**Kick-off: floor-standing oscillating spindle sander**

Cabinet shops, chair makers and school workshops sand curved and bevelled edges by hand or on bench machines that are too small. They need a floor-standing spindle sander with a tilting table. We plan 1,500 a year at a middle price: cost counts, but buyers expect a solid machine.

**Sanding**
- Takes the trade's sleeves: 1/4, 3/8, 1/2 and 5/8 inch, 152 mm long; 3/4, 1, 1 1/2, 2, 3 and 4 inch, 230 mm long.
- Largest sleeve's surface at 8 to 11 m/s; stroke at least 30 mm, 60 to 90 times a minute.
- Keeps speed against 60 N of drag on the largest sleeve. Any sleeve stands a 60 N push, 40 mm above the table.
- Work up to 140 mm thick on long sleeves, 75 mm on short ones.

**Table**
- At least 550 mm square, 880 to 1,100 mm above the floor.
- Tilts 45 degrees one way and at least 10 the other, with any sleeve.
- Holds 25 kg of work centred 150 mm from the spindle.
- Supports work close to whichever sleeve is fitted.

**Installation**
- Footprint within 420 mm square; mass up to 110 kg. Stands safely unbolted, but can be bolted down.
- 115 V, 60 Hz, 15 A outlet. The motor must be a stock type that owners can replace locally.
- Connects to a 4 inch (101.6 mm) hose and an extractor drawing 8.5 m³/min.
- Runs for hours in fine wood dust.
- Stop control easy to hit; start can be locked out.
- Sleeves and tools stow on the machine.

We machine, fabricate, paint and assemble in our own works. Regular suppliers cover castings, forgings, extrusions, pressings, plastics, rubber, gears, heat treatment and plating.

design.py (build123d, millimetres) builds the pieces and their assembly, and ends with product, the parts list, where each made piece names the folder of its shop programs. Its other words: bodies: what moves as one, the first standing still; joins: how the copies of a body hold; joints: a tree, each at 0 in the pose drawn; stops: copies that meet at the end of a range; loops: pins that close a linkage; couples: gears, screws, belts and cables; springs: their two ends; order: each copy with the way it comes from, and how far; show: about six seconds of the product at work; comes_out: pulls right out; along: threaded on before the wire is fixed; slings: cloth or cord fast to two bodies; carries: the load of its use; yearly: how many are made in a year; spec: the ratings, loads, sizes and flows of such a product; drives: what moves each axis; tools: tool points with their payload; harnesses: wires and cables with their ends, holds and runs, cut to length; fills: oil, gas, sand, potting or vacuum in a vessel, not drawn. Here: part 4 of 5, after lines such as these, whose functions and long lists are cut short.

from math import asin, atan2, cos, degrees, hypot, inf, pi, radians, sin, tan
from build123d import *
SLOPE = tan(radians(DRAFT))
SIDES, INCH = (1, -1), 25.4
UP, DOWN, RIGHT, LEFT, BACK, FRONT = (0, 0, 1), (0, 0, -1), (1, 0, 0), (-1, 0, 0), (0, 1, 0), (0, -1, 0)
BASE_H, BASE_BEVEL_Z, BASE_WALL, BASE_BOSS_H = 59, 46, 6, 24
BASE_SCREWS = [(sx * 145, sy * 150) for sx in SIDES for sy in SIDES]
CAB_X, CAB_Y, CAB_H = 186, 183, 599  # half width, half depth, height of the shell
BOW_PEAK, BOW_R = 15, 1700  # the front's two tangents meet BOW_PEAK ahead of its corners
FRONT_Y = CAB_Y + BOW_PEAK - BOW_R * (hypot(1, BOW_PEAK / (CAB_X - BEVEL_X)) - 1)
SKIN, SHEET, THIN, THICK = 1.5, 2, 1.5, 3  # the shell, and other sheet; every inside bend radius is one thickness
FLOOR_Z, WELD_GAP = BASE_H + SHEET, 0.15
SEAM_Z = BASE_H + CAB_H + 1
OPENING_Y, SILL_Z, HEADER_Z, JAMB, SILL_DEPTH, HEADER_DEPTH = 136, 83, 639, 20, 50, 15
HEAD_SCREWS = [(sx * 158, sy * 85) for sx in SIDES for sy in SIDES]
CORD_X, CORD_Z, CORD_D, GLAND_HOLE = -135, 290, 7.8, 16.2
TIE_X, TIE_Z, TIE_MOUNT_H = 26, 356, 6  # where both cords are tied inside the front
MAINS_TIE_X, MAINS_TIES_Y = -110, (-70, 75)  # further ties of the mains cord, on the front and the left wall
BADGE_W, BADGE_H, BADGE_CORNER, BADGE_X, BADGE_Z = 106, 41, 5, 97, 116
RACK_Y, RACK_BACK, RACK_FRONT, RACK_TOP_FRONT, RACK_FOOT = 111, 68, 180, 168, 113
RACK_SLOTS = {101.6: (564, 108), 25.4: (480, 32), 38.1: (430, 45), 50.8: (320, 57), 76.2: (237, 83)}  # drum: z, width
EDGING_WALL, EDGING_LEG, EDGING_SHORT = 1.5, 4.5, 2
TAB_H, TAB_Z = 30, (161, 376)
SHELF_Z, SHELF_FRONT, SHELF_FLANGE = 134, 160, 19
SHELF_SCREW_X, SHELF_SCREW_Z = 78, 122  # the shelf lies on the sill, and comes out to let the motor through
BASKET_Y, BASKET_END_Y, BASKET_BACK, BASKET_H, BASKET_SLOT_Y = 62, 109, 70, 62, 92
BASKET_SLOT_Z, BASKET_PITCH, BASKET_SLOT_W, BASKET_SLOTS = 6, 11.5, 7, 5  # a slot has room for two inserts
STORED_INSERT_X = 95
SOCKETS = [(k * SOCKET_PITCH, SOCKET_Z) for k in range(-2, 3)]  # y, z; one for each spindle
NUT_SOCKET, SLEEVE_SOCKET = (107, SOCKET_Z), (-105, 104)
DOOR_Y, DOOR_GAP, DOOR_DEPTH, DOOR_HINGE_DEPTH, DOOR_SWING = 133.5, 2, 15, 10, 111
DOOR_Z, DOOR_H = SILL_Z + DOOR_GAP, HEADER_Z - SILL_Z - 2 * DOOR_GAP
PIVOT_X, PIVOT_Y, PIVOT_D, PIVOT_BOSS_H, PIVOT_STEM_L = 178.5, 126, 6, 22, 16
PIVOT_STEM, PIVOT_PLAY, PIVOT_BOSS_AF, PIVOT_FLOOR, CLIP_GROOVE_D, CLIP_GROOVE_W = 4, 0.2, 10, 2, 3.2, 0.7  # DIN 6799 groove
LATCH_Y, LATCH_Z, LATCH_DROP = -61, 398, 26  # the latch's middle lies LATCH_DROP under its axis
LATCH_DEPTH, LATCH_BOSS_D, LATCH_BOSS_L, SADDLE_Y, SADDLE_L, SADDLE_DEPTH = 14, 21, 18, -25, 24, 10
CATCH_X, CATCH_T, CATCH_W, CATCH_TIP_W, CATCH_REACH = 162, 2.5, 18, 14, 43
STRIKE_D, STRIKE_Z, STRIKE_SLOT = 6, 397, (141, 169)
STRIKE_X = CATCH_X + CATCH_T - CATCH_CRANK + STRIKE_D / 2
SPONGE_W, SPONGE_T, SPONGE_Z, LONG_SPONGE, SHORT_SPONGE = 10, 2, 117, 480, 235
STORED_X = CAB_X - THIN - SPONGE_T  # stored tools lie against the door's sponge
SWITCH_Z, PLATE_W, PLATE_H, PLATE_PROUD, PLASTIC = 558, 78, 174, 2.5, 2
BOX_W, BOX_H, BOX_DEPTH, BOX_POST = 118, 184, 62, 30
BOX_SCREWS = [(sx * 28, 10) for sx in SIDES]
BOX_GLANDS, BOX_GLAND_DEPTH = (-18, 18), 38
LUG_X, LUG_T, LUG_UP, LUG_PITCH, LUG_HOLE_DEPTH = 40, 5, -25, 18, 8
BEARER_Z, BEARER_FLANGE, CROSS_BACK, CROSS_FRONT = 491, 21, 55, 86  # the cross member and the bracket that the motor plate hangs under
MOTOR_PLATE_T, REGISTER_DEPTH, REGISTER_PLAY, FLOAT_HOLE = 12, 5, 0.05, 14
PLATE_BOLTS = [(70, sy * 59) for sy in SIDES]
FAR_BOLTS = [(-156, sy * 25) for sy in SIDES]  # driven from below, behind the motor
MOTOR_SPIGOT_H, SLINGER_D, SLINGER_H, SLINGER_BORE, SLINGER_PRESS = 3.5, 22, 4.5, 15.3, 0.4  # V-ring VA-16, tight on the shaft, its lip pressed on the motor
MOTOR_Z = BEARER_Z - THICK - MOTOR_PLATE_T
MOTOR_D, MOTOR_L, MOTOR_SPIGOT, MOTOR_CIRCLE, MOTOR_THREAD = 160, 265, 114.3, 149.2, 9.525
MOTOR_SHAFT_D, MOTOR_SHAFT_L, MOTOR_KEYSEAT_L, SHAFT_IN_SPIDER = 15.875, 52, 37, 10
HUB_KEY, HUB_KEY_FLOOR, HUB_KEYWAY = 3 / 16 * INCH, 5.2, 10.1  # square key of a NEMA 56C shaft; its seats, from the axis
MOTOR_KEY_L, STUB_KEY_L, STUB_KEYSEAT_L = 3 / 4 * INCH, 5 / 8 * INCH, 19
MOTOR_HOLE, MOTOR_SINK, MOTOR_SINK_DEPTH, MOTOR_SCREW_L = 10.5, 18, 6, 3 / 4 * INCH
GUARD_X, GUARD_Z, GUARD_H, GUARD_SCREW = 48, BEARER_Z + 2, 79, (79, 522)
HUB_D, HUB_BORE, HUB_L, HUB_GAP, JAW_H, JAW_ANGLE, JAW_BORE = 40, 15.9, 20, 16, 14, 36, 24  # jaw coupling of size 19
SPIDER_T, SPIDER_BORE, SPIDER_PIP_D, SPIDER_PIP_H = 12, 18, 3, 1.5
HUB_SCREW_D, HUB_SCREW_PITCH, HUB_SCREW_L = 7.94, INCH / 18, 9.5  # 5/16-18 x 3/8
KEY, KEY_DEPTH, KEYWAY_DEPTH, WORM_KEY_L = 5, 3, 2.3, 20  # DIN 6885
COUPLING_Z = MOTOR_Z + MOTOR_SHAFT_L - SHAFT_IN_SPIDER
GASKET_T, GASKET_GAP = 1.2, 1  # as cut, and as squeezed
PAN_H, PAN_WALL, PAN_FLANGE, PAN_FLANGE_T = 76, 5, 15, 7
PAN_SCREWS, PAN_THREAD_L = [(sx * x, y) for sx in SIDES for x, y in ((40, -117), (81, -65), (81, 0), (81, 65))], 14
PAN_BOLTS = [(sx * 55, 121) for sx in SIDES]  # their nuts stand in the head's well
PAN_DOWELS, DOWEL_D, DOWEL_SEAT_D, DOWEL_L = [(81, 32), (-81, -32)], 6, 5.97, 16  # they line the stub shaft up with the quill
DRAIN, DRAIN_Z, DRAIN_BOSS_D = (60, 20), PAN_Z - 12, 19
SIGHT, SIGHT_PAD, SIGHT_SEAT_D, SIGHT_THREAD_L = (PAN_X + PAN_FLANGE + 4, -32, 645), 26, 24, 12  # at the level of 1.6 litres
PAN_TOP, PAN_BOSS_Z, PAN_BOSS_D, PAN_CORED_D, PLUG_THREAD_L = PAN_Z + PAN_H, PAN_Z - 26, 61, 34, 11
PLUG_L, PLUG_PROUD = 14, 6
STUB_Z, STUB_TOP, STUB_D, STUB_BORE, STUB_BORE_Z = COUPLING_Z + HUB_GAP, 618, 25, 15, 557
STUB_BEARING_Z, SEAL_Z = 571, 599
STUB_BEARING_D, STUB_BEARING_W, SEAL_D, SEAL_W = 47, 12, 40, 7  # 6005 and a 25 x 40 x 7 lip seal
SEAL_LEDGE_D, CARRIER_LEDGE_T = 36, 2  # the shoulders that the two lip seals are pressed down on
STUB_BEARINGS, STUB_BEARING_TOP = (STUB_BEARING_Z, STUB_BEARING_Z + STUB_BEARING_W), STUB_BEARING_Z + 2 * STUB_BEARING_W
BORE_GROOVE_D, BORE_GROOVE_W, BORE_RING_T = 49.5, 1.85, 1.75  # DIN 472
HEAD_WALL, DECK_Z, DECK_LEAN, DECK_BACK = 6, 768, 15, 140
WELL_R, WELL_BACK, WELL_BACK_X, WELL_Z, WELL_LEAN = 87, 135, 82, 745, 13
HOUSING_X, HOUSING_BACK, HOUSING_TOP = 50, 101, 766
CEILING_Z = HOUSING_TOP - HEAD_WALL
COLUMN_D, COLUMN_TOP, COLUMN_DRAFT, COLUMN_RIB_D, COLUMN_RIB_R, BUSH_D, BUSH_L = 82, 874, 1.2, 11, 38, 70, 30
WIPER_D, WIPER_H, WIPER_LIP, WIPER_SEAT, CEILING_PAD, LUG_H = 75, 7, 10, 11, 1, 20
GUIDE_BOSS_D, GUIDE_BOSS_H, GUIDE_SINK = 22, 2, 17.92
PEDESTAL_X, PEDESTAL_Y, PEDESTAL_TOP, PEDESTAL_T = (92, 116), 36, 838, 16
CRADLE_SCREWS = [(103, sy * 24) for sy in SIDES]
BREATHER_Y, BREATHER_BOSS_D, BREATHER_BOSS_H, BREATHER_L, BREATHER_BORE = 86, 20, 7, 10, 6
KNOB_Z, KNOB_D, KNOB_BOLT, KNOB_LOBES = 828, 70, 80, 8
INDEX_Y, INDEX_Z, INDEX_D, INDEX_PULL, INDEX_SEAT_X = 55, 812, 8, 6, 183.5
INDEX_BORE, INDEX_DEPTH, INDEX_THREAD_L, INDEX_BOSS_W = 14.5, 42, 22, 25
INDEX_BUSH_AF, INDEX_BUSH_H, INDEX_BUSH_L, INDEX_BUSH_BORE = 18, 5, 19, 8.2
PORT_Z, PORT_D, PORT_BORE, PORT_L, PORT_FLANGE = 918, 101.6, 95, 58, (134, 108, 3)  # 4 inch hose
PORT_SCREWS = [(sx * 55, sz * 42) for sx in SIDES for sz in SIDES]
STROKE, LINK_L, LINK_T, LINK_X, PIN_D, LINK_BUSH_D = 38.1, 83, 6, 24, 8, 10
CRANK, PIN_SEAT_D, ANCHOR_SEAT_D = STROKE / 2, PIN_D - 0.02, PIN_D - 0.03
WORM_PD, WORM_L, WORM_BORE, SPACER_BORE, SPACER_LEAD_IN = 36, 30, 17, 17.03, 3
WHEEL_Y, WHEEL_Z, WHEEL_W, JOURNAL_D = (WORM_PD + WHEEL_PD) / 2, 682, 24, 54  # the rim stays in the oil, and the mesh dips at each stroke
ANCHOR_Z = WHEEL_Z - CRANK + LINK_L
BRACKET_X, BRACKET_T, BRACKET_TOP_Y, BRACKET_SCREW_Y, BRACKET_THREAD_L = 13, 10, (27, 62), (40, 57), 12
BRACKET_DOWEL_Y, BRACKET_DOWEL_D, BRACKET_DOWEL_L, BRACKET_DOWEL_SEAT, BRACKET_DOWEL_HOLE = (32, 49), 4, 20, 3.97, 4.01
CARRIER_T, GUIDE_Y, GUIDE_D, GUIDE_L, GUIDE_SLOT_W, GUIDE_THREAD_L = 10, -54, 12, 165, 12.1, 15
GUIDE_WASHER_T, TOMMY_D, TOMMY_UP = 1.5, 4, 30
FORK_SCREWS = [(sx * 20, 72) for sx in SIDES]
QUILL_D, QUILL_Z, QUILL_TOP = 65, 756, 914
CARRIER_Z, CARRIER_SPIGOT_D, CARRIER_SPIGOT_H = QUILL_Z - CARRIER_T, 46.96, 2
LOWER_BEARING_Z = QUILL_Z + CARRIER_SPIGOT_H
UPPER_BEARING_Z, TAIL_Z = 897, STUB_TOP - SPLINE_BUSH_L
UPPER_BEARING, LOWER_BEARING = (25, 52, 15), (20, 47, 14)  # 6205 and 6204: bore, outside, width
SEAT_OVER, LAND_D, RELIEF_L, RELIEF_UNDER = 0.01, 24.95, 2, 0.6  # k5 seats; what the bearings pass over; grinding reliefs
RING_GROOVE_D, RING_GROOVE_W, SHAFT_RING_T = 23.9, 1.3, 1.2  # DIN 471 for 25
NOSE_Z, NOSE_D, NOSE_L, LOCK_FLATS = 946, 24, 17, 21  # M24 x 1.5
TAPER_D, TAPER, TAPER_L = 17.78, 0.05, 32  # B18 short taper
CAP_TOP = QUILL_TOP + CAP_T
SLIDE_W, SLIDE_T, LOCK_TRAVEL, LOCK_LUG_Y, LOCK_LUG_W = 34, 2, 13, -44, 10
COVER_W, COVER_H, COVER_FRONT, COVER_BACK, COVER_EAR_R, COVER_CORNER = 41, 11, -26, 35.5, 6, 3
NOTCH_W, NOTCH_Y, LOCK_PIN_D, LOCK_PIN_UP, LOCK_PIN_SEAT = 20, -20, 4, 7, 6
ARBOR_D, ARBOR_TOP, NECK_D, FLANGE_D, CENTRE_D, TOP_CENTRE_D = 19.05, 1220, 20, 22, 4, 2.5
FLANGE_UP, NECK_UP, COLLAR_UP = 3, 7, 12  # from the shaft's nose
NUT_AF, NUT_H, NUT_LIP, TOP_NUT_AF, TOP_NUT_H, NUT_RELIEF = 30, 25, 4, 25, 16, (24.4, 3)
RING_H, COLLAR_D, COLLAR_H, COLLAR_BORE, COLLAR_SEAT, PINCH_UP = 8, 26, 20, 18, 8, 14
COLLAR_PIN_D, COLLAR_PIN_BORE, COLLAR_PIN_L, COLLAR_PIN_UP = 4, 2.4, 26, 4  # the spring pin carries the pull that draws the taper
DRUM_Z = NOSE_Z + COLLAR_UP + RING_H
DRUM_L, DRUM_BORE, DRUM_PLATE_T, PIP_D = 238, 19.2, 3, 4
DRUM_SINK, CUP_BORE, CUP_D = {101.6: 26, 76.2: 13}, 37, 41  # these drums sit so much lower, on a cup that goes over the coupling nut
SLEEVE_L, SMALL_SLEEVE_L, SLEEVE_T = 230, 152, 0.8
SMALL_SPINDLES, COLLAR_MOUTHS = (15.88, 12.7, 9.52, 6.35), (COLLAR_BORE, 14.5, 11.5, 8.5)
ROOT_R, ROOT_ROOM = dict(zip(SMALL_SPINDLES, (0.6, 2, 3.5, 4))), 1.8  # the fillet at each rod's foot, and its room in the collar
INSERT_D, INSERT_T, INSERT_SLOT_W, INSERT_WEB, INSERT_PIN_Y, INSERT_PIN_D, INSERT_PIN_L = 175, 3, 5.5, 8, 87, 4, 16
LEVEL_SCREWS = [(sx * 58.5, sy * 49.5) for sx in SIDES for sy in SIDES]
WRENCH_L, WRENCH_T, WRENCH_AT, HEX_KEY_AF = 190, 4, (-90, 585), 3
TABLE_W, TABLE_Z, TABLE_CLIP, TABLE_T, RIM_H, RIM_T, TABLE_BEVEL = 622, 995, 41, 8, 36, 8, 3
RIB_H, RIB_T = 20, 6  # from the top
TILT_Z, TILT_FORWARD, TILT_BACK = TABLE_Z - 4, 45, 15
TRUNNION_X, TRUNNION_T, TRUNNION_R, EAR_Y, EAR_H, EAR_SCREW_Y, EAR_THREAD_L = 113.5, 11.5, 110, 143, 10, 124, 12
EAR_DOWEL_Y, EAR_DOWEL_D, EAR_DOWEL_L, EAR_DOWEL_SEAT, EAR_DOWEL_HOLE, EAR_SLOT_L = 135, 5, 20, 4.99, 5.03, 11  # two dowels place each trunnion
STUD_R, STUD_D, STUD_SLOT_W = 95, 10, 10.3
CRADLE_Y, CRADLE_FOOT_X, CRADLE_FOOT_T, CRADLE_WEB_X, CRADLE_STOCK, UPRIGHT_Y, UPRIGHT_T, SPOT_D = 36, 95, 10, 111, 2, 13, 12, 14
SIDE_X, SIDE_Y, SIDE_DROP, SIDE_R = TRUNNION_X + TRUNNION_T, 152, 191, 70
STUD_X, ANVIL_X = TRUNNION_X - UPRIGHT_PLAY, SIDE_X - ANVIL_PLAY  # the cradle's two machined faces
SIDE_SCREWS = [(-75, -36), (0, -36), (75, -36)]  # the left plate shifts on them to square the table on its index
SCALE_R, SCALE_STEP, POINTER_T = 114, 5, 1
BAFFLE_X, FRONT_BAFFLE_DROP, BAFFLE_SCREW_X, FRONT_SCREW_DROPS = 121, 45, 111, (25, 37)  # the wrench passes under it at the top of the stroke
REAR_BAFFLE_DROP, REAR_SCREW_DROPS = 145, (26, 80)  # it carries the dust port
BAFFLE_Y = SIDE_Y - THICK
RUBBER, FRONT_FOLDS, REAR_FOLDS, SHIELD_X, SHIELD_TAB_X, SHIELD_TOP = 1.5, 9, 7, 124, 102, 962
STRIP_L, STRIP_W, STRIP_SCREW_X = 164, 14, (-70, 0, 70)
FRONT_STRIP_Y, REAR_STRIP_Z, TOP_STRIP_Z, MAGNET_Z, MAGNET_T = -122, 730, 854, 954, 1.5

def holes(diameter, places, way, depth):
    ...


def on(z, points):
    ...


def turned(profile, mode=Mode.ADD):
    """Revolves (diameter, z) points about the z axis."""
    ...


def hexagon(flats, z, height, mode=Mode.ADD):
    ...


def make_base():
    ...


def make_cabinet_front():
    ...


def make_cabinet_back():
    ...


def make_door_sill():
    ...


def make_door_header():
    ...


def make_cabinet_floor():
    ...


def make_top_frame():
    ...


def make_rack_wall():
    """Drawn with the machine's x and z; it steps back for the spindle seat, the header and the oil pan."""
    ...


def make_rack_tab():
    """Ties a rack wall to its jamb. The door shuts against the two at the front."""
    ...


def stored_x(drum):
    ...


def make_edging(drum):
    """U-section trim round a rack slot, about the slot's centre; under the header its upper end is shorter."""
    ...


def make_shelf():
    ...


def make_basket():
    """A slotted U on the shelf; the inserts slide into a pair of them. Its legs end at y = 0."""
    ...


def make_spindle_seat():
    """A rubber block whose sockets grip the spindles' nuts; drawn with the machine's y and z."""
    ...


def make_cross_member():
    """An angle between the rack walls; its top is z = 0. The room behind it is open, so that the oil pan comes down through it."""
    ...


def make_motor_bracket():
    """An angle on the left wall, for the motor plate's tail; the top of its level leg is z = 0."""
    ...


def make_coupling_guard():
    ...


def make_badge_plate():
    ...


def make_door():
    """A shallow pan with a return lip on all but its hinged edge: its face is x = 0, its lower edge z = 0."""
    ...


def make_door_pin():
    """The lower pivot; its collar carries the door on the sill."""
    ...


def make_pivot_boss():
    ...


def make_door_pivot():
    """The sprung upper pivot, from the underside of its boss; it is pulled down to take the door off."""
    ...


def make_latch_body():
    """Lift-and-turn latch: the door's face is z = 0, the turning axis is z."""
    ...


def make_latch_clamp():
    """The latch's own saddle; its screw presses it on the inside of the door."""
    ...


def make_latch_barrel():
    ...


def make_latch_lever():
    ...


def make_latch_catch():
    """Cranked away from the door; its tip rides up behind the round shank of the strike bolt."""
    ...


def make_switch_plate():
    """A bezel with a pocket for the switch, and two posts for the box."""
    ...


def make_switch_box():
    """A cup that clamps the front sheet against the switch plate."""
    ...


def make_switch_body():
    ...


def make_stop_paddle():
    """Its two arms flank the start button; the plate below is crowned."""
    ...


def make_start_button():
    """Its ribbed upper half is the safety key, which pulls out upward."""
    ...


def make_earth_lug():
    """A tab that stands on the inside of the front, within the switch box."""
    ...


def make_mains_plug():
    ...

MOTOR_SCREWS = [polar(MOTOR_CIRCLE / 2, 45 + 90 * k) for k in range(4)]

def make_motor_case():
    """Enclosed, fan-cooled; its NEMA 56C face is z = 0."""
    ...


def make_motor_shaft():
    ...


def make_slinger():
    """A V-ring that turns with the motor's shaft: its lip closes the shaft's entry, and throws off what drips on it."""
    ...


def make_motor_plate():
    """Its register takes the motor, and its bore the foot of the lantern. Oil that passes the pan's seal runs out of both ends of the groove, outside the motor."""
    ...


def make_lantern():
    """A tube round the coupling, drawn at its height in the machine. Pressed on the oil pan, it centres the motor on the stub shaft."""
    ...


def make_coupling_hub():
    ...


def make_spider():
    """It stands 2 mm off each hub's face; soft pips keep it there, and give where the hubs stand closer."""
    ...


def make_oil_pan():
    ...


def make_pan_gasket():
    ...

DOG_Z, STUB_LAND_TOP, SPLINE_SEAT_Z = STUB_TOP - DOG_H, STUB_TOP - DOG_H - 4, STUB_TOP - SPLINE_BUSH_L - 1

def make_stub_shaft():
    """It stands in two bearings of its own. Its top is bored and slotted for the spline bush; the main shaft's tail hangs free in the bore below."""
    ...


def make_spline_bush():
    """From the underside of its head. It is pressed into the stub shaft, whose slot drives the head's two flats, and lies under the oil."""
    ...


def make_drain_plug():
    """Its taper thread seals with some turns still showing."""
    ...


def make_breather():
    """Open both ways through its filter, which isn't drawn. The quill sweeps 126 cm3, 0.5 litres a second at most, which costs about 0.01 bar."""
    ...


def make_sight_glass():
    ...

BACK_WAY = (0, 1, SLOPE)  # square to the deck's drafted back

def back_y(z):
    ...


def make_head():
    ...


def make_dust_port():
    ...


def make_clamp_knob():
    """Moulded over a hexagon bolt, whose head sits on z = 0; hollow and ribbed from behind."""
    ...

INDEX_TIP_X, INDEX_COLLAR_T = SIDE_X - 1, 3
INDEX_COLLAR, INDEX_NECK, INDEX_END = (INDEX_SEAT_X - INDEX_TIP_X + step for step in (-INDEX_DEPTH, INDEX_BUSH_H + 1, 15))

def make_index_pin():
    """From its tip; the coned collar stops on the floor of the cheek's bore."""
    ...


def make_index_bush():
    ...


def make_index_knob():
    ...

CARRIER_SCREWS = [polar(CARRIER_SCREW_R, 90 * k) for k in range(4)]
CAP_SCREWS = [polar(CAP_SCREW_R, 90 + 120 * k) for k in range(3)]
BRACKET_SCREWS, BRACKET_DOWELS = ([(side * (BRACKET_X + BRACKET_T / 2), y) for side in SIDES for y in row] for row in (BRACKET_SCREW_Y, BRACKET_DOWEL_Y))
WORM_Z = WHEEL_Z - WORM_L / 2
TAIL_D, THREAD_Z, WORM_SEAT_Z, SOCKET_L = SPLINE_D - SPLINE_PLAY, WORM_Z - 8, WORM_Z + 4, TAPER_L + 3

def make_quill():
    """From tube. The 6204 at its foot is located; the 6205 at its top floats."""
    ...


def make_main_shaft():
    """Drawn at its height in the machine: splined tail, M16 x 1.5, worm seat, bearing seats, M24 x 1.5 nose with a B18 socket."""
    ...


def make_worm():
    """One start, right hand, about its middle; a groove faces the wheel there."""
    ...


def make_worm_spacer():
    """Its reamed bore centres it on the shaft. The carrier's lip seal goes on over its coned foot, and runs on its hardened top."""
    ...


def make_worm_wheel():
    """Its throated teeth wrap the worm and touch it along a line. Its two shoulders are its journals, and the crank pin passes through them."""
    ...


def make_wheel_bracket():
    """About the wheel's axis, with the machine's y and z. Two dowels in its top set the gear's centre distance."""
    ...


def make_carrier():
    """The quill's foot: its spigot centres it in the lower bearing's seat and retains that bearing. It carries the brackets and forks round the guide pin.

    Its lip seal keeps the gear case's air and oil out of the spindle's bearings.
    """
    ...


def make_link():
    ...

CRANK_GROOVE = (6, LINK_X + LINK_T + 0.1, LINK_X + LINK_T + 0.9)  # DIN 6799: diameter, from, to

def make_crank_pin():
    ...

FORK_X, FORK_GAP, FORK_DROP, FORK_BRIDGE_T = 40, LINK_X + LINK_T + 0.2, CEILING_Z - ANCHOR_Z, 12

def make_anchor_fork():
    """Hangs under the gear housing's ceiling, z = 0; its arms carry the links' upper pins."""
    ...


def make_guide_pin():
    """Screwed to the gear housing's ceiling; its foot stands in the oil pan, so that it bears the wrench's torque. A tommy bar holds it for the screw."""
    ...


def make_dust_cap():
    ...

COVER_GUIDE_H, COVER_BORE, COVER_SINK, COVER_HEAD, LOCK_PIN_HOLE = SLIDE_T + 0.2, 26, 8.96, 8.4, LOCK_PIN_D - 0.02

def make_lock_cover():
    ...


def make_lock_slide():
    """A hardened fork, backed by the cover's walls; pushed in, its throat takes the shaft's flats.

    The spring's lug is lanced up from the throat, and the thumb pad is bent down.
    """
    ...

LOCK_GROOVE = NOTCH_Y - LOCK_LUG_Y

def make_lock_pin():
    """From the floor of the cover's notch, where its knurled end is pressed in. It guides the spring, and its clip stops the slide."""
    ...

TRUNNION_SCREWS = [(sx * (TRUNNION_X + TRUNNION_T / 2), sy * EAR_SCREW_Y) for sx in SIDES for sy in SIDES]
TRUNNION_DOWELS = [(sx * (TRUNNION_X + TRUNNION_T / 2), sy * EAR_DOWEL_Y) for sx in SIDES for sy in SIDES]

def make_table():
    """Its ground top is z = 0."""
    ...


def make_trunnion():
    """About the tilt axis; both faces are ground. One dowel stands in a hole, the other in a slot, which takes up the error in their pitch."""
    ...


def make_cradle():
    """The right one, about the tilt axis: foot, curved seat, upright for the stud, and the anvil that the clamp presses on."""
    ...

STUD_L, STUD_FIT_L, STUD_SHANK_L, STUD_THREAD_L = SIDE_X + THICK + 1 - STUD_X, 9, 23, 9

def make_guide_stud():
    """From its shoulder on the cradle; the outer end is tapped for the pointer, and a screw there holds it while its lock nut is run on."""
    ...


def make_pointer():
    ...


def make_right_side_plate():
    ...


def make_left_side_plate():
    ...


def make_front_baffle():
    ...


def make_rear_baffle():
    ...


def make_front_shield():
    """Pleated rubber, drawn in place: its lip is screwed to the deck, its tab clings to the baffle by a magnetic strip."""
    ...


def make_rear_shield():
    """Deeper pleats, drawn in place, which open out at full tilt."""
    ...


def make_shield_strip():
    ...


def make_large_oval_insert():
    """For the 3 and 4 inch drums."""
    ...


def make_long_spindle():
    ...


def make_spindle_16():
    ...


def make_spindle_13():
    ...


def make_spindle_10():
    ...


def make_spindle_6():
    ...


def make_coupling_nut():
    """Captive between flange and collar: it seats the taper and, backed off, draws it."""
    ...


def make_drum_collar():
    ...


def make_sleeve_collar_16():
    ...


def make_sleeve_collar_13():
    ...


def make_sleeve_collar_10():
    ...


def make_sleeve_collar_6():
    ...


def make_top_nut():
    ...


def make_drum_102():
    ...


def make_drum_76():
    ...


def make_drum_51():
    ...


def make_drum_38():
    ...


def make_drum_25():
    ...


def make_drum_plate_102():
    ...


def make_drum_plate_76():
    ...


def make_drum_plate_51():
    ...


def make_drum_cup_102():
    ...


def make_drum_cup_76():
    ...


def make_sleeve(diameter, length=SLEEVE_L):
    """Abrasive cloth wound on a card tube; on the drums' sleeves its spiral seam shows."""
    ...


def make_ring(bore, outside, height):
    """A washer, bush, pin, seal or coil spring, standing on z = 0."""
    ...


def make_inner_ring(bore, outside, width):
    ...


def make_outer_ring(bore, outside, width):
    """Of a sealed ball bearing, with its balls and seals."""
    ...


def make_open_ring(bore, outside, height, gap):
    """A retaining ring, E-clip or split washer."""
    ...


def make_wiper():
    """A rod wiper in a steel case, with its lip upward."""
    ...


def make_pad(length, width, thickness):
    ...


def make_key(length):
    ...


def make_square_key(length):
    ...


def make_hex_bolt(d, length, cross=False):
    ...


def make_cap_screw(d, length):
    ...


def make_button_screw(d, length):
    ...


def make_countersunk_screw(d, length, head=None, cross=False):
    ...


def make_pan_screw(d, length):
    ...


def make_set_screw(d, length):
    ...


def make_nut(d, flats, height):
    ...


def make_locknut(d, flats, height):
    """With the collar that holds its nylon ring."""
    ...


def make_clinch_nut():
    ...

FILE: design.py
def make_gland():
    with BuildPart() as gland:
        hexagon(19, 0, 3.5)
        turned([(0, -8), (16, -8), (16, 0), (15.2, 0), (15.2, 5.5), (21.2, 5.5), (21.2, 20), (15.2, 25), (0, 25)])
        holes(8, [(0, 0, -8)], UP, 33)
    return gland.part


# ---------------------------------------------------------------- places


def at(point, way=UP, x=None):
    """Stands a piece's origin on a point, with its z axis that way."""
    return Location(Plane(point, x_dir=x, z_dir=way))


def spot(place, *point):
    return tuple((place * Pos(*point)).position)


def bow_y(x, by=0):
    """The cabinet's front at x; by is measured inward."""
    return BOW_R - FRONT_Y - ((BOW_R - by) ** 2 - x ** 2) ** 0.5


def racked(diameter):
    """A drum that lies on the edgings of its two slots."""
    z, width = RACK_SLOTS[diameter]
    return at((stored_x(diameter), 0, z - width / 2 + EDGING_WALL + diameter / 2 + SLEEVE_T), BACK, RIGHT)


def edged(diameter):
    return [Pos(stored_x(diameter), side * (RACK_Y + SHEET / 2), RACK_SLOTS[diameter][0]) for side in SIDES]


def plated(place):
    return [place * Pos(0, 0, side * (DRUM_L - DRUM_PLATE_T) / 2) for side in SIDES]


def basketed(slot):
    return at((STORED_INSERT_X, 0, SHELF_Z + BASKET_SLOT_Z + slot * BASKET_PITCH), UP, BACK)


def copies(piece, places):
    return [place * piece for place in places]


SWITCH = at((0, -FRONT_Y, SWITCH_Z), FRONT, RIGHT)
LATCH = at((CAB_X, LATCH_Y, LATCH_Z), RIGHT, BACK)
LUG = at((LUG_X, bow_y(LUG_X + LUG_T, SKIN), SWITCH_Z + LUG_UP), RIGHT, BACK)
EARTH = [LUG * Pos(LUG_HOLE_DEPTH, side * LUG_PITCH / 2, LUG_T) for side in SIDES]
BOX_WALL = [SWITCH * at((x, BOX_GLAND_DEPTH * SLOPE - BOX_H / 2, -BOX_GLAND_DEPTH), (0, -1, -SLOPE), RIGHT) for x in BOX_GLANDS]
GLANDS = [at((CORD_X, CAB_Y, CORD_Z), BACK), *BOX_WALL]
PLUG = at((-130, 268, 15), LEFT, BACK)
CORD_LOOP = on(CORD_D / 2 + 0.3, [(10, 285), (52, 245), (10, 203), (-240, 203), (-292, 255), (-240, 305)])  # on the floor behind the machine
TIES = [*[at((x, bow_y(x, SKIN + 0.03), TIE_Z), (-x, BOW_R, 0), UP) * Rot(0, 0, 90) for x in (-TIE_X, TIE_X)],
        at((MAINS_TIE_X, bow_y(MAINS_TIE_X, SKIN + 0.03), CORD_Z), (-MAINS_TIE_X, BOW_R, 0), UP), *[at((SKIN - CAB_X, y, CORD_Z), RIGHT, UP) for y in MAINS_TIES_Y]]
PORT_SEATS = [at((x, BAFFLE_Y + PORT_FLANGE[2], PORT_Z + z), BACK) for x, z in PORT_SCREWS]
PLATE_SEATS = [at(p) for p in on(BEARER_Z, PLATE_BOLTS)] + [at(p, DOWN) for p in on(MOTOR_Z, FAR_BOLTS)]
HUBS = [at((0, 0, COUPLING_Z), UP, RIGHT), at((0, 0, STUB_Z), DOWN, RIGHT)]
HUB_SCREWS = [hub * at((0, 0, -HUB_L / 2), way) * Pos(0, 0, tip + HUB_SCREW_L) for hub in HUBS for way, tip in ((RIGHT, HUB_KEY_FLOOR + HUB_KEY), (BACK, MOTOR_SHAFT_D / 2))]
MOUNTED_DRUM = Pos(0, 0, DRUM_Z - DRUM_SINK[101.6] + DRUM_L / 2)
SLEEVE_ON, CUP_ON = Pos(0, 0, -SLEEVE_L / 2), Pos(0, 0, -DRUM_L / 2)
STOWED = [at((STORED_X - TAPER_L, *socket), LEFT, UP) for socket in SOCKETS[1:]]
NUT_ON, COLLAR_ON = Pos(0, 0, NECK_UP + NUT_LIP - NUT_H), Pos(0, 0, COLLAR_UP)
SMALL_SLEEVES = [place * Pos(0, 0, COLLAR_UP + COLLAR_SEAT + ROOT_R[d]) for place, d in zip(STOWED, SMALL_SPINDLES)]
PINCHES = [place * at((d / 2 + SLEEVE_T, 0, COLLAR_UP + PINCH_UP), RIGHT) for place, d in zip(STOWED, SMALL_SPINDLES)]
COLLAR_PINS = [place * at((0, -COLLAR_PIN_L / 2, COLLAR_UP + COLLAR_PIN_UP), BACK) for place in [Pos(0, 0, NOSE_Z), *STOWED]]
TABS = [Pos(x, side * (OPENING_Y + RACK_Y + SHEET) / 2, z) for side, x in zip(SIDES, (CAB_X - JAMB + THICK, CAB_X - DOOR_DEPTH)) for z in TAB_Z]
SIDE_OUT, STUD_Z = SIDE_X + THICK, TILT_Z - STUD_R
KNOBS = [at((side * (SIDE_OUT + KNOB_BOLT), 0, KNOB_Z), (side, 0, 0)) for side in SIDES]
PIVOT_Z = DOOR_Z + DOOR_H - THIN - PIVOT_BOSS_H
CRANK_Z, LINK_MID = WHEEL_Z - CRANK, LINK_X + LINK_T / 2
INDEX_SPRING_X = INDEX_SEAT_X - INDEX_DEPTH + INDEX_COLLAR_T
INDEX_SPRING_L = INDEX_SEAT_X - INDEX_BUSH_L - INDEX_SPRING_X
LOCK_PIN_Z, LOCK_SPRING_L = CAP_TOP + LOCK_PIN_UP, LOCK_GROOVE - SLIDE_T
STRIPS = [at((0, FRONT_STRIP_Y, DECK_Z + RUBBER), UP, RIGHT), at((0, back_y(REAR_STRIP_Z), REAR_STRIP_Z), BACK_WAY, RIGHT) * Pos(0, 0, RUBBER),
          at((0, BAFFLE_Y + RUBBER, TOP_STRIP_Z), BACK, RIGHT)]
SHELF_SEATS = [at((SHELF_SCREW_X, side * (RACK_Y - THIN), SHELF_SCREW_Z), (0, -side, 0)) for side in SIDES]
BAFFLE_SEATS = [at((sx * BAFFLE_SCREW_X, sy * SIDE_Y, TILT_Z - drop), (0, sy, 0))
                for sy, drops in zip(SIDES, (REAR_SCREW_DROPS, FRONT_SCREW_DROPS)) for sx in SIDES for drop in drops]
CLINCH_NUTS = [seat * at((0, 0, -held - SHEET), DOWN)
               for seats, held in ((SHELF_SEATS, THIN), ([STRIPS[2] * Pos(x, 0, 0) for x in STRIP_SCREW_X], RUBBER), (BAFFLE_SEATS, THICK)) for seat in seats]
TOOL_WALL = at((-CAB_X, *WRENCH_AT), LEFT, FRONT)
WASHER_T, SPRING_WASHER_T, STAR_WASHER_T, CATCH_WASHER_T, PORT_WASHER_T, COPPER_WASHER_T = 2, 2.2, 0.6, 1.2, 1.6, 1
M6_NUT, M8_NUT, GLAND_NUT, WORM_NUT = (6, 10, 5.2), (8, 13, 6.8), (16, 22, 5), (16, 24, WORM_Z - THREAD_Z)  # thread, flats, height
PIVOT_SPRING, LOCK_SPRING, INDEX_SPRING, SMALL_CLIP = (4.6, 5.8), (4.6, 5.6), (11, 13), (CLIP_GROOVE_D, 7, 0.6, 2.7)  # bore, outside; thickness, gap

if __name__ == "__main__":
    assembly = Compound(children=[
        Pos(0, 0, 0) * make_base(),  # Base-1
        Pos(0, 0, BASE_H) * make_cabinet_floor(),  # Cabinet floor-1
        Pos(0, 0, BASE_H) * make_cabinet_front(),  # Cabinet front-1
        Pos(0, 0, BASE_H) * make_cabinet_back(),  # Cabinet back-1
        Pos(CAB_X, 0, SILL_Z) * make_door_sill(),  # Door sill-1
        Pos(CAB_X, 0, HEADER_Z) * make_door_header(),  # Door header-1
        Pos(0, 0, SEAM_Z - THICK) * make_top_frame(),  # Top frame-1
        *copies(make_rack_wall(), [Pos(0, side * (RACK_Y + SHEET / 2), 0) for side in SIDES]),  # Rack wall
        *copies(make_rack_tab(), TABS),  # Rack tab
        Pos(0, 0, SHELF_Z) * make_shelf(),  # Shelf-1
        *copies(make_basket(), [at(((SHELF_FRONT + BASKET_BACK) / 2, side * BASKET_END_Y, SHELF_Z), UP, (side, 0, 0)) for side in SIDES]),  # Basket
        *copies(make_cap_screw(4, 6), SHELF_SEATS),  # Shelf screw
        *copies(make_clinch_nut(), CLINCH_NUTS),  # Clinch nut
        Pos(0, 0, BEARER_Z) * make_cross_member(),  # Cross member-1
        Pos(0, 0, BEARER_Z) * make_motor_bracket(),  # Motor bracket-1
        *copies(make_nut(10, 17, 8), [at(p) for p in on(BEARER_Z, FAR_BOLTS)]),  # Weld nut
        LUG * make_earth_lug(),  # Earth lug-1
        *copies(make_ring(11.1, 25.4, WASHER_T), [at(p) for p in on(FLOOR_Z, BASE_SCREWS)] + PLATE_SEATS),  # Flat washer
        *copies(make_open_ring(10.2, 18.1, SPRING_WASHER_T, 1), [at(p) for p in on(FLOOR_Z + WASHER_T, BASE_SCREWS)] + [seat * Pos(0, 0, WASHER_T) for seat in PLATE_SEATS] + [at(p, DOWN) for p in on(SEAM_Z - THICK, HEAD_SCREWS)]),  # Lock washer
        *copies(make_hex_bolt(10, 45), [at(p) for p in on(FLOOR_Z + WASHER_T + SPRING_WASHER_T, BASE_SCREWS)]),  # Base screw
        *copies(make_hex_bolt(10, 45), [at(p, DOWN) for p in on(SEAM_Z - THICK - SPRING_WASHER_T, HEAD_SCREWS)]),  # Head screw
        Pos(0, -FRONT_Y, BADGE_Z) * make_badge_plate(),  # Badge plate-1
        Pos(0, 0, GUARD_Z) * make_coupling_guard(),  # Coupling guard-1
        *copies(make_pan_screw(4.2, 9.5), [at((GUARD_SCREW[0], side * RACK_Y, GUARD_SCREW[1]), (0, -side, 0)) for side in SIDES]),  # Guard screw

        Pos(CAB_X, 0, DOOR_Z) * make_door(),  # Door-1
        Pos(PIVOT_X, PIVOT_Y, SILL_Z) * make_door_pin(),  # Door pin-1
        Pos(PIVOT_X, PIVOT_Y, PIVOT_Z) * make_pivot_boss(),  # Pivot boss-1
        Pos(PIVOT_X, PIVOT_Y, PIVOT_Z) * make_door_pivot(),  # Door pivot-1
        Pos(PIVOT_X, PIVOT_Y, PIVOT_Z + PIVOT_FLOOR) * make_ring(*PIVOT_SPRING, PIVOT_STEM_L - PIVOT_FLOOR),  # Pivot spring-1
        Pos(PIVOT_X, PIVOT_Y, PIVOT_Z - SMALL_CLIP[2]) * make_open_ring(*SMALL_CLIP),  # Pivot clip-1
        at((STORED_X, 0, SPONGE_Z + (SPONGE_W + LONG_SPONGE) / 2), RIGHT, UP) * make_pad(LONG_SPONGE, SPONGE_W, SPONGE_T),  # Long sponge-1
        at((STORED_X, 0, SPONGE_Z), RIGHT, BACK) * make_pad(SHORT_SPONGE, SPONGE_W, SPONGE_T),  # Short sponge-1
        LATCH * make_latch_body(),  # Latch body-1
        LATCH * make_latch_clamp(),  # Latch saddle-1
        LATCH * at((0, SADDLE_Y, -SADDLE_DEPTH - SHEET), DOWN) * make_pan_screw(4, 8),  # Saddle screw-1
        LATCH * make_latch_barrel(),  # Latch barrel-1
        LATCH * make_latch_lever(),  # Latch lever-1
        LATCH * Pos(0, 0, CATCH_X - CAB_X) * make_latch_catch(),  # Latch catch-1
        at((CATCH_X, LATCH_Y, LATCH_Z), LEFT) * make_ring(5.3, 15, CATCH_WASHER_T),  # Catch washer-1
        at((CATCH_X - CATCH_WASHER_T, LATCH_Y, LATCH_Z), LEFT) * make_hex_bolt(5, 12, cross=True),  # Catch screw-1
        at((STRIKE_X, -RACK_Y - SHEET, STRIKE_Z), FRONT, RIGHT) * make_hex_bolt(STRIKE_D, 20),  # Strike bolt-1
        at((STRIKE_X, -RACK_Y, STRIKE_Z), BACK, RIGHT) * make_nut(*M6_NUT),  # Strike nut-1

        SWITCH * make_switch_plate(),  # Switch plate-1
        SWITCH * make_switch_box(),  # Switch box-1
        SWITCH * make_switch_body(),  # Switch body-1
        SWITCH * make_stop_paddle(),  # Stop paddle-1
        SWITCH * make_start_button(),  # Start button-1
        *copies(make_pan_screw(4.2, 13), [SWITCH * at(p, DOWN) for p in on(-BOX_POST - PLASTIC, BOX_SCREWS)]),  # Box screw
        *copies(make_ring(5.3, 10, STAR_WASHER_T), [place * Pos(0, 0, k * STAR_WASHER_T) for k in range(2) for place in EARTH]),  # Star washer
        *copies(make_hex_bolt(5, 8), [place * Pos(0, 0, 2 * STAR_WASHER_T) for place in EARTH]),  # Earth screw
        *copies(make_gland(), GLANDS),  # Cord gland
        *copies(make_nut(*GLAND_NUT), [place * Pos(0, 0, -wall - GLAND_NUT[2]) for place, wall in zip(GLANDS, (SKIN, PLASTIC, PLASTIC))]),  # Gland nut
        PLUG * make_mains_plug(),  # Mains plug-1

        Pos(0, 0, MOTOR_Z) * make_motor_case(),  # Motor case-1
        Pos(0, 0, MOTOR_Z) * make_motor_shaft(),  # Motor shaft-1
        Pos(0, 0, MOTOR_Z + MOTOR_SPIGOT_H) * make_slinger(),  # Slinger-1
        Pos(0, 0, MOTOR_Z) * make_motor_plate(),  # Motor plate-1
        *copies(make_button_screw(MOTOR_THREAD, MOTOR_SCREW_L), [at(p) for p in on(MOTOR_Z + MOTOR_PLATE_T - MOTOR_SINK_DEPTH, MOTOR_SCREWS)]),  # Motor screw
        *copies(make_hex_bolt(10, 20), [seat * Pos(0, 0, WASHER_T + SPRING_WASHER_T) for seat in PLATE_SEATS[:2]]),  # Plate bolt
        *copies(make_hex_bolt(10, 30), [seat * Pos(0, 0, WASHER_T + SPRING_WASHER_T) for seat in PLATE_SEATS[2:]]),  # Far plate bolt
        Pos(HUB_KEY_FLOOR, 0, COUPLING_Z - MOTOR_KEY_L) * make_square_key(MOTOR_KEY_L),  # Motor key-1
        Pos(HUB_KEY_FLOOR, 0, STUB_Z) * make_square_key(STUB_KEY_L),  # Stub key-1
        *copies(make_coupling_hub(), HUBS),  # Coupling hub
        *copies(make_set_screw(HUB_SCREW_D, HUB_SCREW_L), HUB_SCREWS),  # Hub screw
        Pos(0, 0, COUPLING_Z + (HUB_GAP - SPIDER_T) / 2) * make_spider(),  # Spider-1
        Pos(0, 0, 0) * make_lantern(),  # Lantern-1

        Pos(0, 0, 0) * make_oil_pan(),  # Oil pan-1
        Pos(0, 0, SEAM_Z - (GASKET_GAP + GASKET_T) / 2) * make_pan_gasket(),  # Pan gasket-1
        *copies(make_cap_screw(6, 20), [at(p, DOWN) for p in on(PAN_TOP - PAN_FLANGE_T, PAN_SCREWS)]),  # Pan screw
        *copies(make_cap_screw(6, 100), [at(p, DOWN) for p in on(PAN_TOP - PAN_FLANGE_T, PAN_BOLTS)]),  # Pan bolt
        *copies(make_nut(*M6_NUT), [at(p) for p in on(WELL_Z, PAN_BOLTS)]),  # Pan nut
        *copies(make_ring(0, DOWEL_D, DOWEL_L), [at(p) for p in on(SEAM_Z - DOWEL_L / 2, PAN_DOWELS)]),  # Pan dowel
        at((*DRAIN, DRAIN_Z - PLUG_PROUD), DOWN) * make_drain_plug(),  # Drain plug-1
        at(SIGHT, RIGHT, BACK) * make_sight_glass(),  # Sight glass-1
        Pos(0, BREATHER_Y, HOUSING_TOP + BREATHER_BOSS_H) * make_breather(),  # Breather-1
        Pos(0, 0, 0) * make_stub_shaft(),  # Stub shaft-1
        *copies(make_inner_ring(STUB_D, STUB_BEARING_D, STUB_BEARING_W), [Pos(0, 0, z) for z in STUB_BEARINGS]),  # Stub bearing inner
        *copies(make_outer_ring(STUB_D, STUB_BEARING_D, STUB_BEARING_W), [Pos(0, 0, z) for z in STUB_BEARINGS]),  # Stub bearing outer
        Pos(0, 0, STUB_BEARING_Z - BORE_RING_T) * make_open_ring(42, BORE_GROOVE_D, BORE_RING_T, 10),  # Bore ring-1
        *copies(make_open_ring(RING_GROOVE_D, 29.5, SHAFT_RING_T, 2), [Pos(0, 0, STUB_BEARING_TOP), Pos(0, 0, UPPER_BEARING_Z + UPPER_BEARING[2])]),  # Shaft ring
        *copies(make_ring(LAND_D, SEAL_D, SEAL_W), [Pos(0, 0, SEAL_Z), Pos(0, 0, CARRIER_Z + CARRIER_LEDGE_T)]),  # Oil seal
        Pos(0, 0, DOG_Z) * make_spline_bush(),  # Spline bush-1

        Pos(0, 0, 0) * make_head(),  # Head-1
        *copies(make_ring(QUILL_D, BUSH_D, BUSH_L), [Pos(0, 0, CEILING_Z + 2), Pos(0, 0, COLUMN_TOP - WIPER_SEAT - BUSH_L)]),  # Quill bush
        Pos(0, 0, COLUMN_TOP - WIPER_SEAT) * make_wiper(),  # Quill wiper-1
        Pos(0, GUIDE_Y, CEILING_Z - GUIDE_WASHER_T) * make_guide_pin(),  # Guide pin-1
        Pos(0, GUIDE_Y, CEILING_Z - GUIDE_WASHER_T) * make_ring(8.2, 14, GUIDE_WASHER_T),  # Guide washer-1

        Pos(0, GUIDE_Y, HOUSING_TOP + GUIDE_BOSS_H) * make_countersunk_screw(8, 20),  # Guide screw-1
        Pos(0, 0, CEILING_Z) * make_anchor_fork(),  # Anchor fork-1
        *copies(make_ring(6.2, 10, COPPER_WASHER_T), [at(p) for p in on(HOUSING_TOP, FORK_SCREWS)]),  # Sealing washer
        *copies(make_cap_screw(6, 16), [at(p) for p in on(HOUSING_TOP + COPPER_WASHER_T, FORK_SCREWS)]),  # Fork screw
        *copies(make_ring(0, PIN_D, FORK_X - LINK_X), [at((side * LINK_X, WHEEL_Y, ANCHOR_Z), (side, 0, 0)) for side in SIDES]),  # Anchor pin

        Pos(0, 0, QUILL_Z) * make_quill(),  # Quill-1
        Pos(0, 0, 0) * make_main_shaft(),  # Main shaft-1
        Pos(0, 0, UPPER_BEARING_Z) * make_inner_ring(*UPPER_BEARING),  # Upper bearing inner-1
        Pos(0, 0, UPPER_BEARING_Z) * make_outer_ring(*UPPER_BEARING),  # Upper bearing outer-1
        Pos(0, 0, LOWER_BEARING_Z) * make_inner_ring(*LOWER_BEARING),  # Lower bearing inner-1
        Pos(0, 0, LOWER_BEARING_Z) * make_outer_ring(*LOWER_BEARING),  # Lower bearing outer-1
        Pos(0, 0, CARRIER_Z) * make_carrier(),  # Carrier-1
        *copies(make_cap_screw(5, 20), [at(p, DOWN) for p in on(CARRIER_Z, CARRIER_SCREWS)]),  # Carrier screw
        Pos(0, 0, WORM_Z + WORM_L) * make_worm_spacer(),  # Worm spacer-1
        Pos(WORM_BORE / 2 - KEY_DEPTH, 0, WHEEL_Z) * make_key(WORM_KEY_L),  # Worm key-1
        Pos(0, 0, WHEEL_Z) * make_worm(),  # Worm-1
        Pos(0, 0, THREAD_Z) * make_nut(*WORM_NUT),  # Worm nut-1
        at((0, WHEEL_Y, WHEEL_Z), RIGHT, FRONT) * make_worm_wheel(),  # Worm wheel-1
        *copies(make_wheel_bracket(), [Pos(side * (BRACKET_X + BRACKET_T / 2), WHEEL_Y, WHEEL_Z) for side in SIDES]),  # Wheel bracket
        *copies(make_button_screw(5, 20), [at(p) for p in on(QUILL_Z, BRACKET_SCREWS)]),  # Bracket screw
        *copies(make_ring(0, BRACKET_DOWEL_D, BRACKET_DOWEL_L), [at(p) for p in on(QUILL_Z - BRACKET_DOWEL_L, BRACKET_DOWELS)]),  # Bracket dowel
        at((0, WHEEL_Y, CRANK_Z), RIGHT) * make_crank_pin(),  # Crank pin-1
        *copies(make_open_ring(CRANK_GROOVE[0], 12, 0.7, 5.3), [at((side * (CRANK_GROOVE[1] + 0.05), WHEEL_Y, CRANK_Z), (side, 0, 0), UP) for side in SIDES]),  # Crank clip
        *copies(make_link(), [Pos(side * LINK_MID, WHEEL_Y, ANCHOR_Z) for side in SIDES]),  # Link
        *copies(make_ring(PIN_D + 0.05, LINK_BUSH_D, LINK_T), [at((side * LINK_X, WHEEL_Y, z), (side, 0, 0)) for side in SIDES for z in (ANCHOR_Z, CRANK_Z)]),  # Link bush
        Pos(0, 0, CAP_TOP) * make_dust_cap(),  # Dust cap-1
        Pos(0, 0, CAP_TOP) * make_lock_slide(),  # Lock slide-1
        Pos(0, 0, CAP_TOP) * make_lock_cover(),  # Lock cover-1
        *copies(make_countersunk_screw(4, 25, COVER_HEAD, cross=True), [at(p) for p in on(CAP_TOP + COVER_H - (COVER_SINK - COVER_HEAD) / 2, CAP_SCREWS)]),  # Cover screw
        at((0, NOTCH_Y, LOCK_PIN_Z), FRONT) * make_lock_pin(),  # Lock pin-1
        at((0, NOTCH_Y, LOCK_PIN_Z), FRONT) * make_ring(*LOCK_SPRING, LOCK_SPRING_L),  # Lock spring-1
        at((0, LOCK_LUG_Y, LOCK_PIN_Z), FRONT, DOWN) * make_open_ring(*SMALL_CLIP),  # Lock clip-1

        Pos(0, 0, TABLE_Z) * make_table(),  # Table-1
        *copies(make_countersunk_screw(5, 16, 9.3, cross=True), [at(p) for p in on(TABLE_Z - INSERT_T, LEVEL_SCREWS)]),  # Levelling screw
        Pos(0, INSERT_PIN_Y, TABLE_Z - INSERT_PIN_L - 0.3) * make_ring(2.4, INSERT_PIN_D, INSERT_PIN_L),  # Insert pin-1
        Pos(0, 0, TABLE_Z - INSERT_T) * make_large_oval_insert(),  # Large oval insert-1
        *copies(make_trunnion(), [Pos(side * (TRUNNION_X + TRUNNION_T / 2), 0, TILT_Z) for side in SIDES]),  # Trunnion
        *copies(make_cap_screw(6, 20), [at(p, DOWN) for p in on(TABLE_Z - RIB_H - EAR_H, TRUNNION_SCREWS)]),  # Trunnion screw
        *copies(make_ring(0, EAR_DOWEL_D, EAR_DOWEL_L), [at(p) for p in on(TABLE_Z - RIB_H - EAR_H, TRUNNION_DOWELS)]),  # Trunnion dowel
        *copies(make_cradle(), [at((0, 0, TILT_Z), UP, (side, 0, 0)) for side in SIDES]),  # Cradle
        *copies(make_cap_screw(8, 25), [Pos(side * x, y, PEDESTAL_TOP + CRADLE_FOOT_T) for side in SIDES for x, y in CRADLE_SCREWS]),  # Cradle screw
        Pos(SIDE_X, 0, TILT_Z) * make_right_side_plate(),  # Right side plate-1
        Pos(-SIDE_X, 0, TILT_Z) * make_left_side_plate(),  # Left side plate-1
        *copies(make_button_screw(6, 12), [at((side * SIDE_OUT, y, TILT_Z + z), (side, 0, 0)) for side in SIDES for y, z in SIDE_SCREWS]),  # Side screw
        *copies(make_guide_stud(), [at((side * STUD_X, 0, STUD_Z), (side, 0, 0)) for side in SIDES]),  # Guide stud
        *copies(make_locknut(*M8_NUT), [at((side * (STUD_X - UPRIGHT_T), 0, STUD_Z), (-side, 0, 0)) for side in SIDES]),  # Stud nut
        Pos(STUD_X + STUD_L, 0, STUD_Z) * make_pointer(),  # Pointer-1
        at((STUD_X + STUD_L + POINTER_T, 0, STUD_Z), RIGHT) * make_pan_screw(4, 8),  # Pointer screw-1
        Pos(0, -BAFFLE_Y, TILT_Z) * make_front_baffle(),  # Front baffle-1
        at((0, BAFFLE_Y, TILT_Z), UP, LEFT) * make_rear_baffle(),  # Rear baffle-1
        *copies(make_pan_screw(4, 8), BAFFLE_SEATS),  # Baffle screw
        at((0, BAFFLE_Y, PORT_Z), BACK, RIGHT) * make_dust_port(),  # Dust port-1
        *copies(make_ring(6.4, 18, PORT_WASHER_T), PORT_SEATS),  # Port washer
        *copies(make_pan_screw(6, 16), [place * Pos(0, 0, PORT_WASHER_T) for place in PORT_SEATS]),  # Port screw
        *copies(make_locknut(*M6_NUT), [at((x, BAFFLE_Y - SHEET, PORT_Z + z), FRONT) for x, z in PORT_SCREWS]),  # Port nut
        Pos(0, 0, 0) * make_front_shield(),  # Front shield-1
        at((0, -BAFFLE_Y, MAGNET_Z), FRONT, RIGHT) * make_pad(2 * SHIELD_TAB_X, STRIP_W, MAGNET_T),  # Shield magnet-1
        Pos(0, 0, 0) * make_rear_shield(),  # Rear shield-1
        *copies(make_shield_strip(), STRIPS),  # Shield strip
        *copies(make_pan_screw(4, 10), [place * Pos(x, 0, SHEET) for place in STRIPS for x in STRIP_SCREW_X]),  # Strip screw
        *copies(make_clamp_knob(), KNOBS),  # Clamp knob
        *copies(make_hex_bolt(10, KNOB_BOLT), KNOBS),  # Clamp bolt
        at((-INDEX_TIP_X, INDEX_Y, INDEX_Z), LEFT) * make_index_pin(),  # Index pin-1
        at((-INDEX_SPRING_X, INDEX_Y, INDEX_Z), LEFT) * make_ring(*INDEX_SPRING, INDEX_SPRING_L),  # Index spring-1
        at((-INDEX_SEAT_X, INDEX_Y, INDEX_Z), LEFT) * make_index_bush(),  # Index bush-1
        at((-INDEX_TIP_X - INDEX_NECK, INDEX_Y, INDEX_Z), LEFT) * make_index_knob(),  # Index knob-1

        Pos(0, 0, NOSE_Z) * make_long_spindle(),  # Long spindle-1
        *copies(make_coupling_nut(), [place * NUT_ON for place in [Pos(0, 0, NOSE_Z), *STOWED]]),  # Coupling nut
        Pos(0, 0, NOSE_Z) * COLLAR_ON * make_drum_collar(),  # Drum collar-1
        MOUNTED_DRUM * make_drum_102(),  # Drum 102-1
        plated(MOUNTED_DRUM)[0] * make_drum_plate_102(),  # Drum plate 102-1
        MOUNTED_DRUM * CUP_ON * make_drum_cup_102(),  # Drum cup 102-1
        MOUNTED_DRUM * SLEEVE_ON * make_sleeve(101.6),  # Sleeve 102-1
        MOUNTED_DRUM * Pos(0, 0, DRUM_L / 2) * make_top_nut(),  # Top nut-1

        racked(76.2) * make_drum_76(),  # Drum 76-1
        plated(racked(76.2))[0] * make_drum_plate_76(),  # Drum plate 76-1
        racked(76.2) * CUP_ON * make_drum_cup_76(),  # Drum cup 76-1
        racked(76.2) * SLEEVE_ON * make_sleeve(76.2),  # Sleeve 76-1
        racked(50.8) * make_drum_51(),  # Drum 51-1
        *copies(make_drum_plate_51(), plated(racked(50.8))),  # Drum plate 51
        racked(50.8) * SLEEVE_ON * make_sleeve(50.8),  # Sleeve 51-1
        racked(38.1) * make_drum_38(),  # Drum 38-1
        racked(38.1) * SLEEVE_ON * make_sleeve(38.1),  # Sleeve 38-1
        racked(25.4) * make_drum_25(),  # Drum 25-1
        racked(25.4) * SLEEVE_ON * make_sleeve(25.4),  # Sleeve 25-1
        at((STORED_X - 2, *SLEEVE_SOCKET), LEFT) * make_sleeve(ARBOR_D),  # Sleeve 19-1
        *copies(make_edging(101.6), edged(101.6)),  # Edging 102
        *copies(make_edging(76.2), edged(76.2)),  # Edging 76
        *copies(make_edging(50.8), edged(50.8)),  # Edging 51
        *copies(make_edging(38.1), edged(38.1)),  # Edging 38
        *copies(make_edging(25.4), edged(25.4)),  # Edging 25
        Pos(SHELF_FRONT, 0, 0) * make_spindle_seat(),  # Spindle seat-1
        STOWED[0] * make_spindle_16(),  # Spindle 16-1
        STOWED[1] * make_spindle_13(),  # Spindle 13-1
        STOWED[2] * make_spindle_10(),  # Spindle 10-1
        STOWED[3] * make_spindle_6(),  # Spindle 6-1
        SMALL_SLEEVES[0] * make_sleeve(SMALL_SPINDLES[0], SMALL_SLEEVE_L),  # Sleeve 16-1
        SMALL_SLEEVES[1] * make_sleeve(SMALL_SPINDLES[1], SMALL_SLEEVE_L),  # Sleeve 13-1
        SMALL_SLEEVES[2] * make_sleeve(SMALL_SPINDLES[2], SMALL_SLEEVE_L),  # Sleeve 10-1
        SMALL_SLEEVES[3] * make_sleeve(SMALL_SPINDLES[3], SMALL_SLEEVE_L),  # Sleeve 6-1
        STOWED[0] * COLLAR_ON * make_sleeve_collar_16(),  # Sleeve collar 16-1
        STOWED[1] * COLLAR_ON * make_sleeve_collar_13(),  # Sleeve collar 13-1
        STOWED[2] * COLLAR_ON * make_sleeve_collar_10(),  # Sleeve collar 10-1
        STOWED[3] * COLLAR_ON * make_sleeve_collar_6(),  # Sleeve collar 6-1
        *copies(make_ring(COLLAR_PIN_BORE, COLLAR_PIN_D, COLLAR_PIN_L), COLLAR_PINS),  # Collar pin
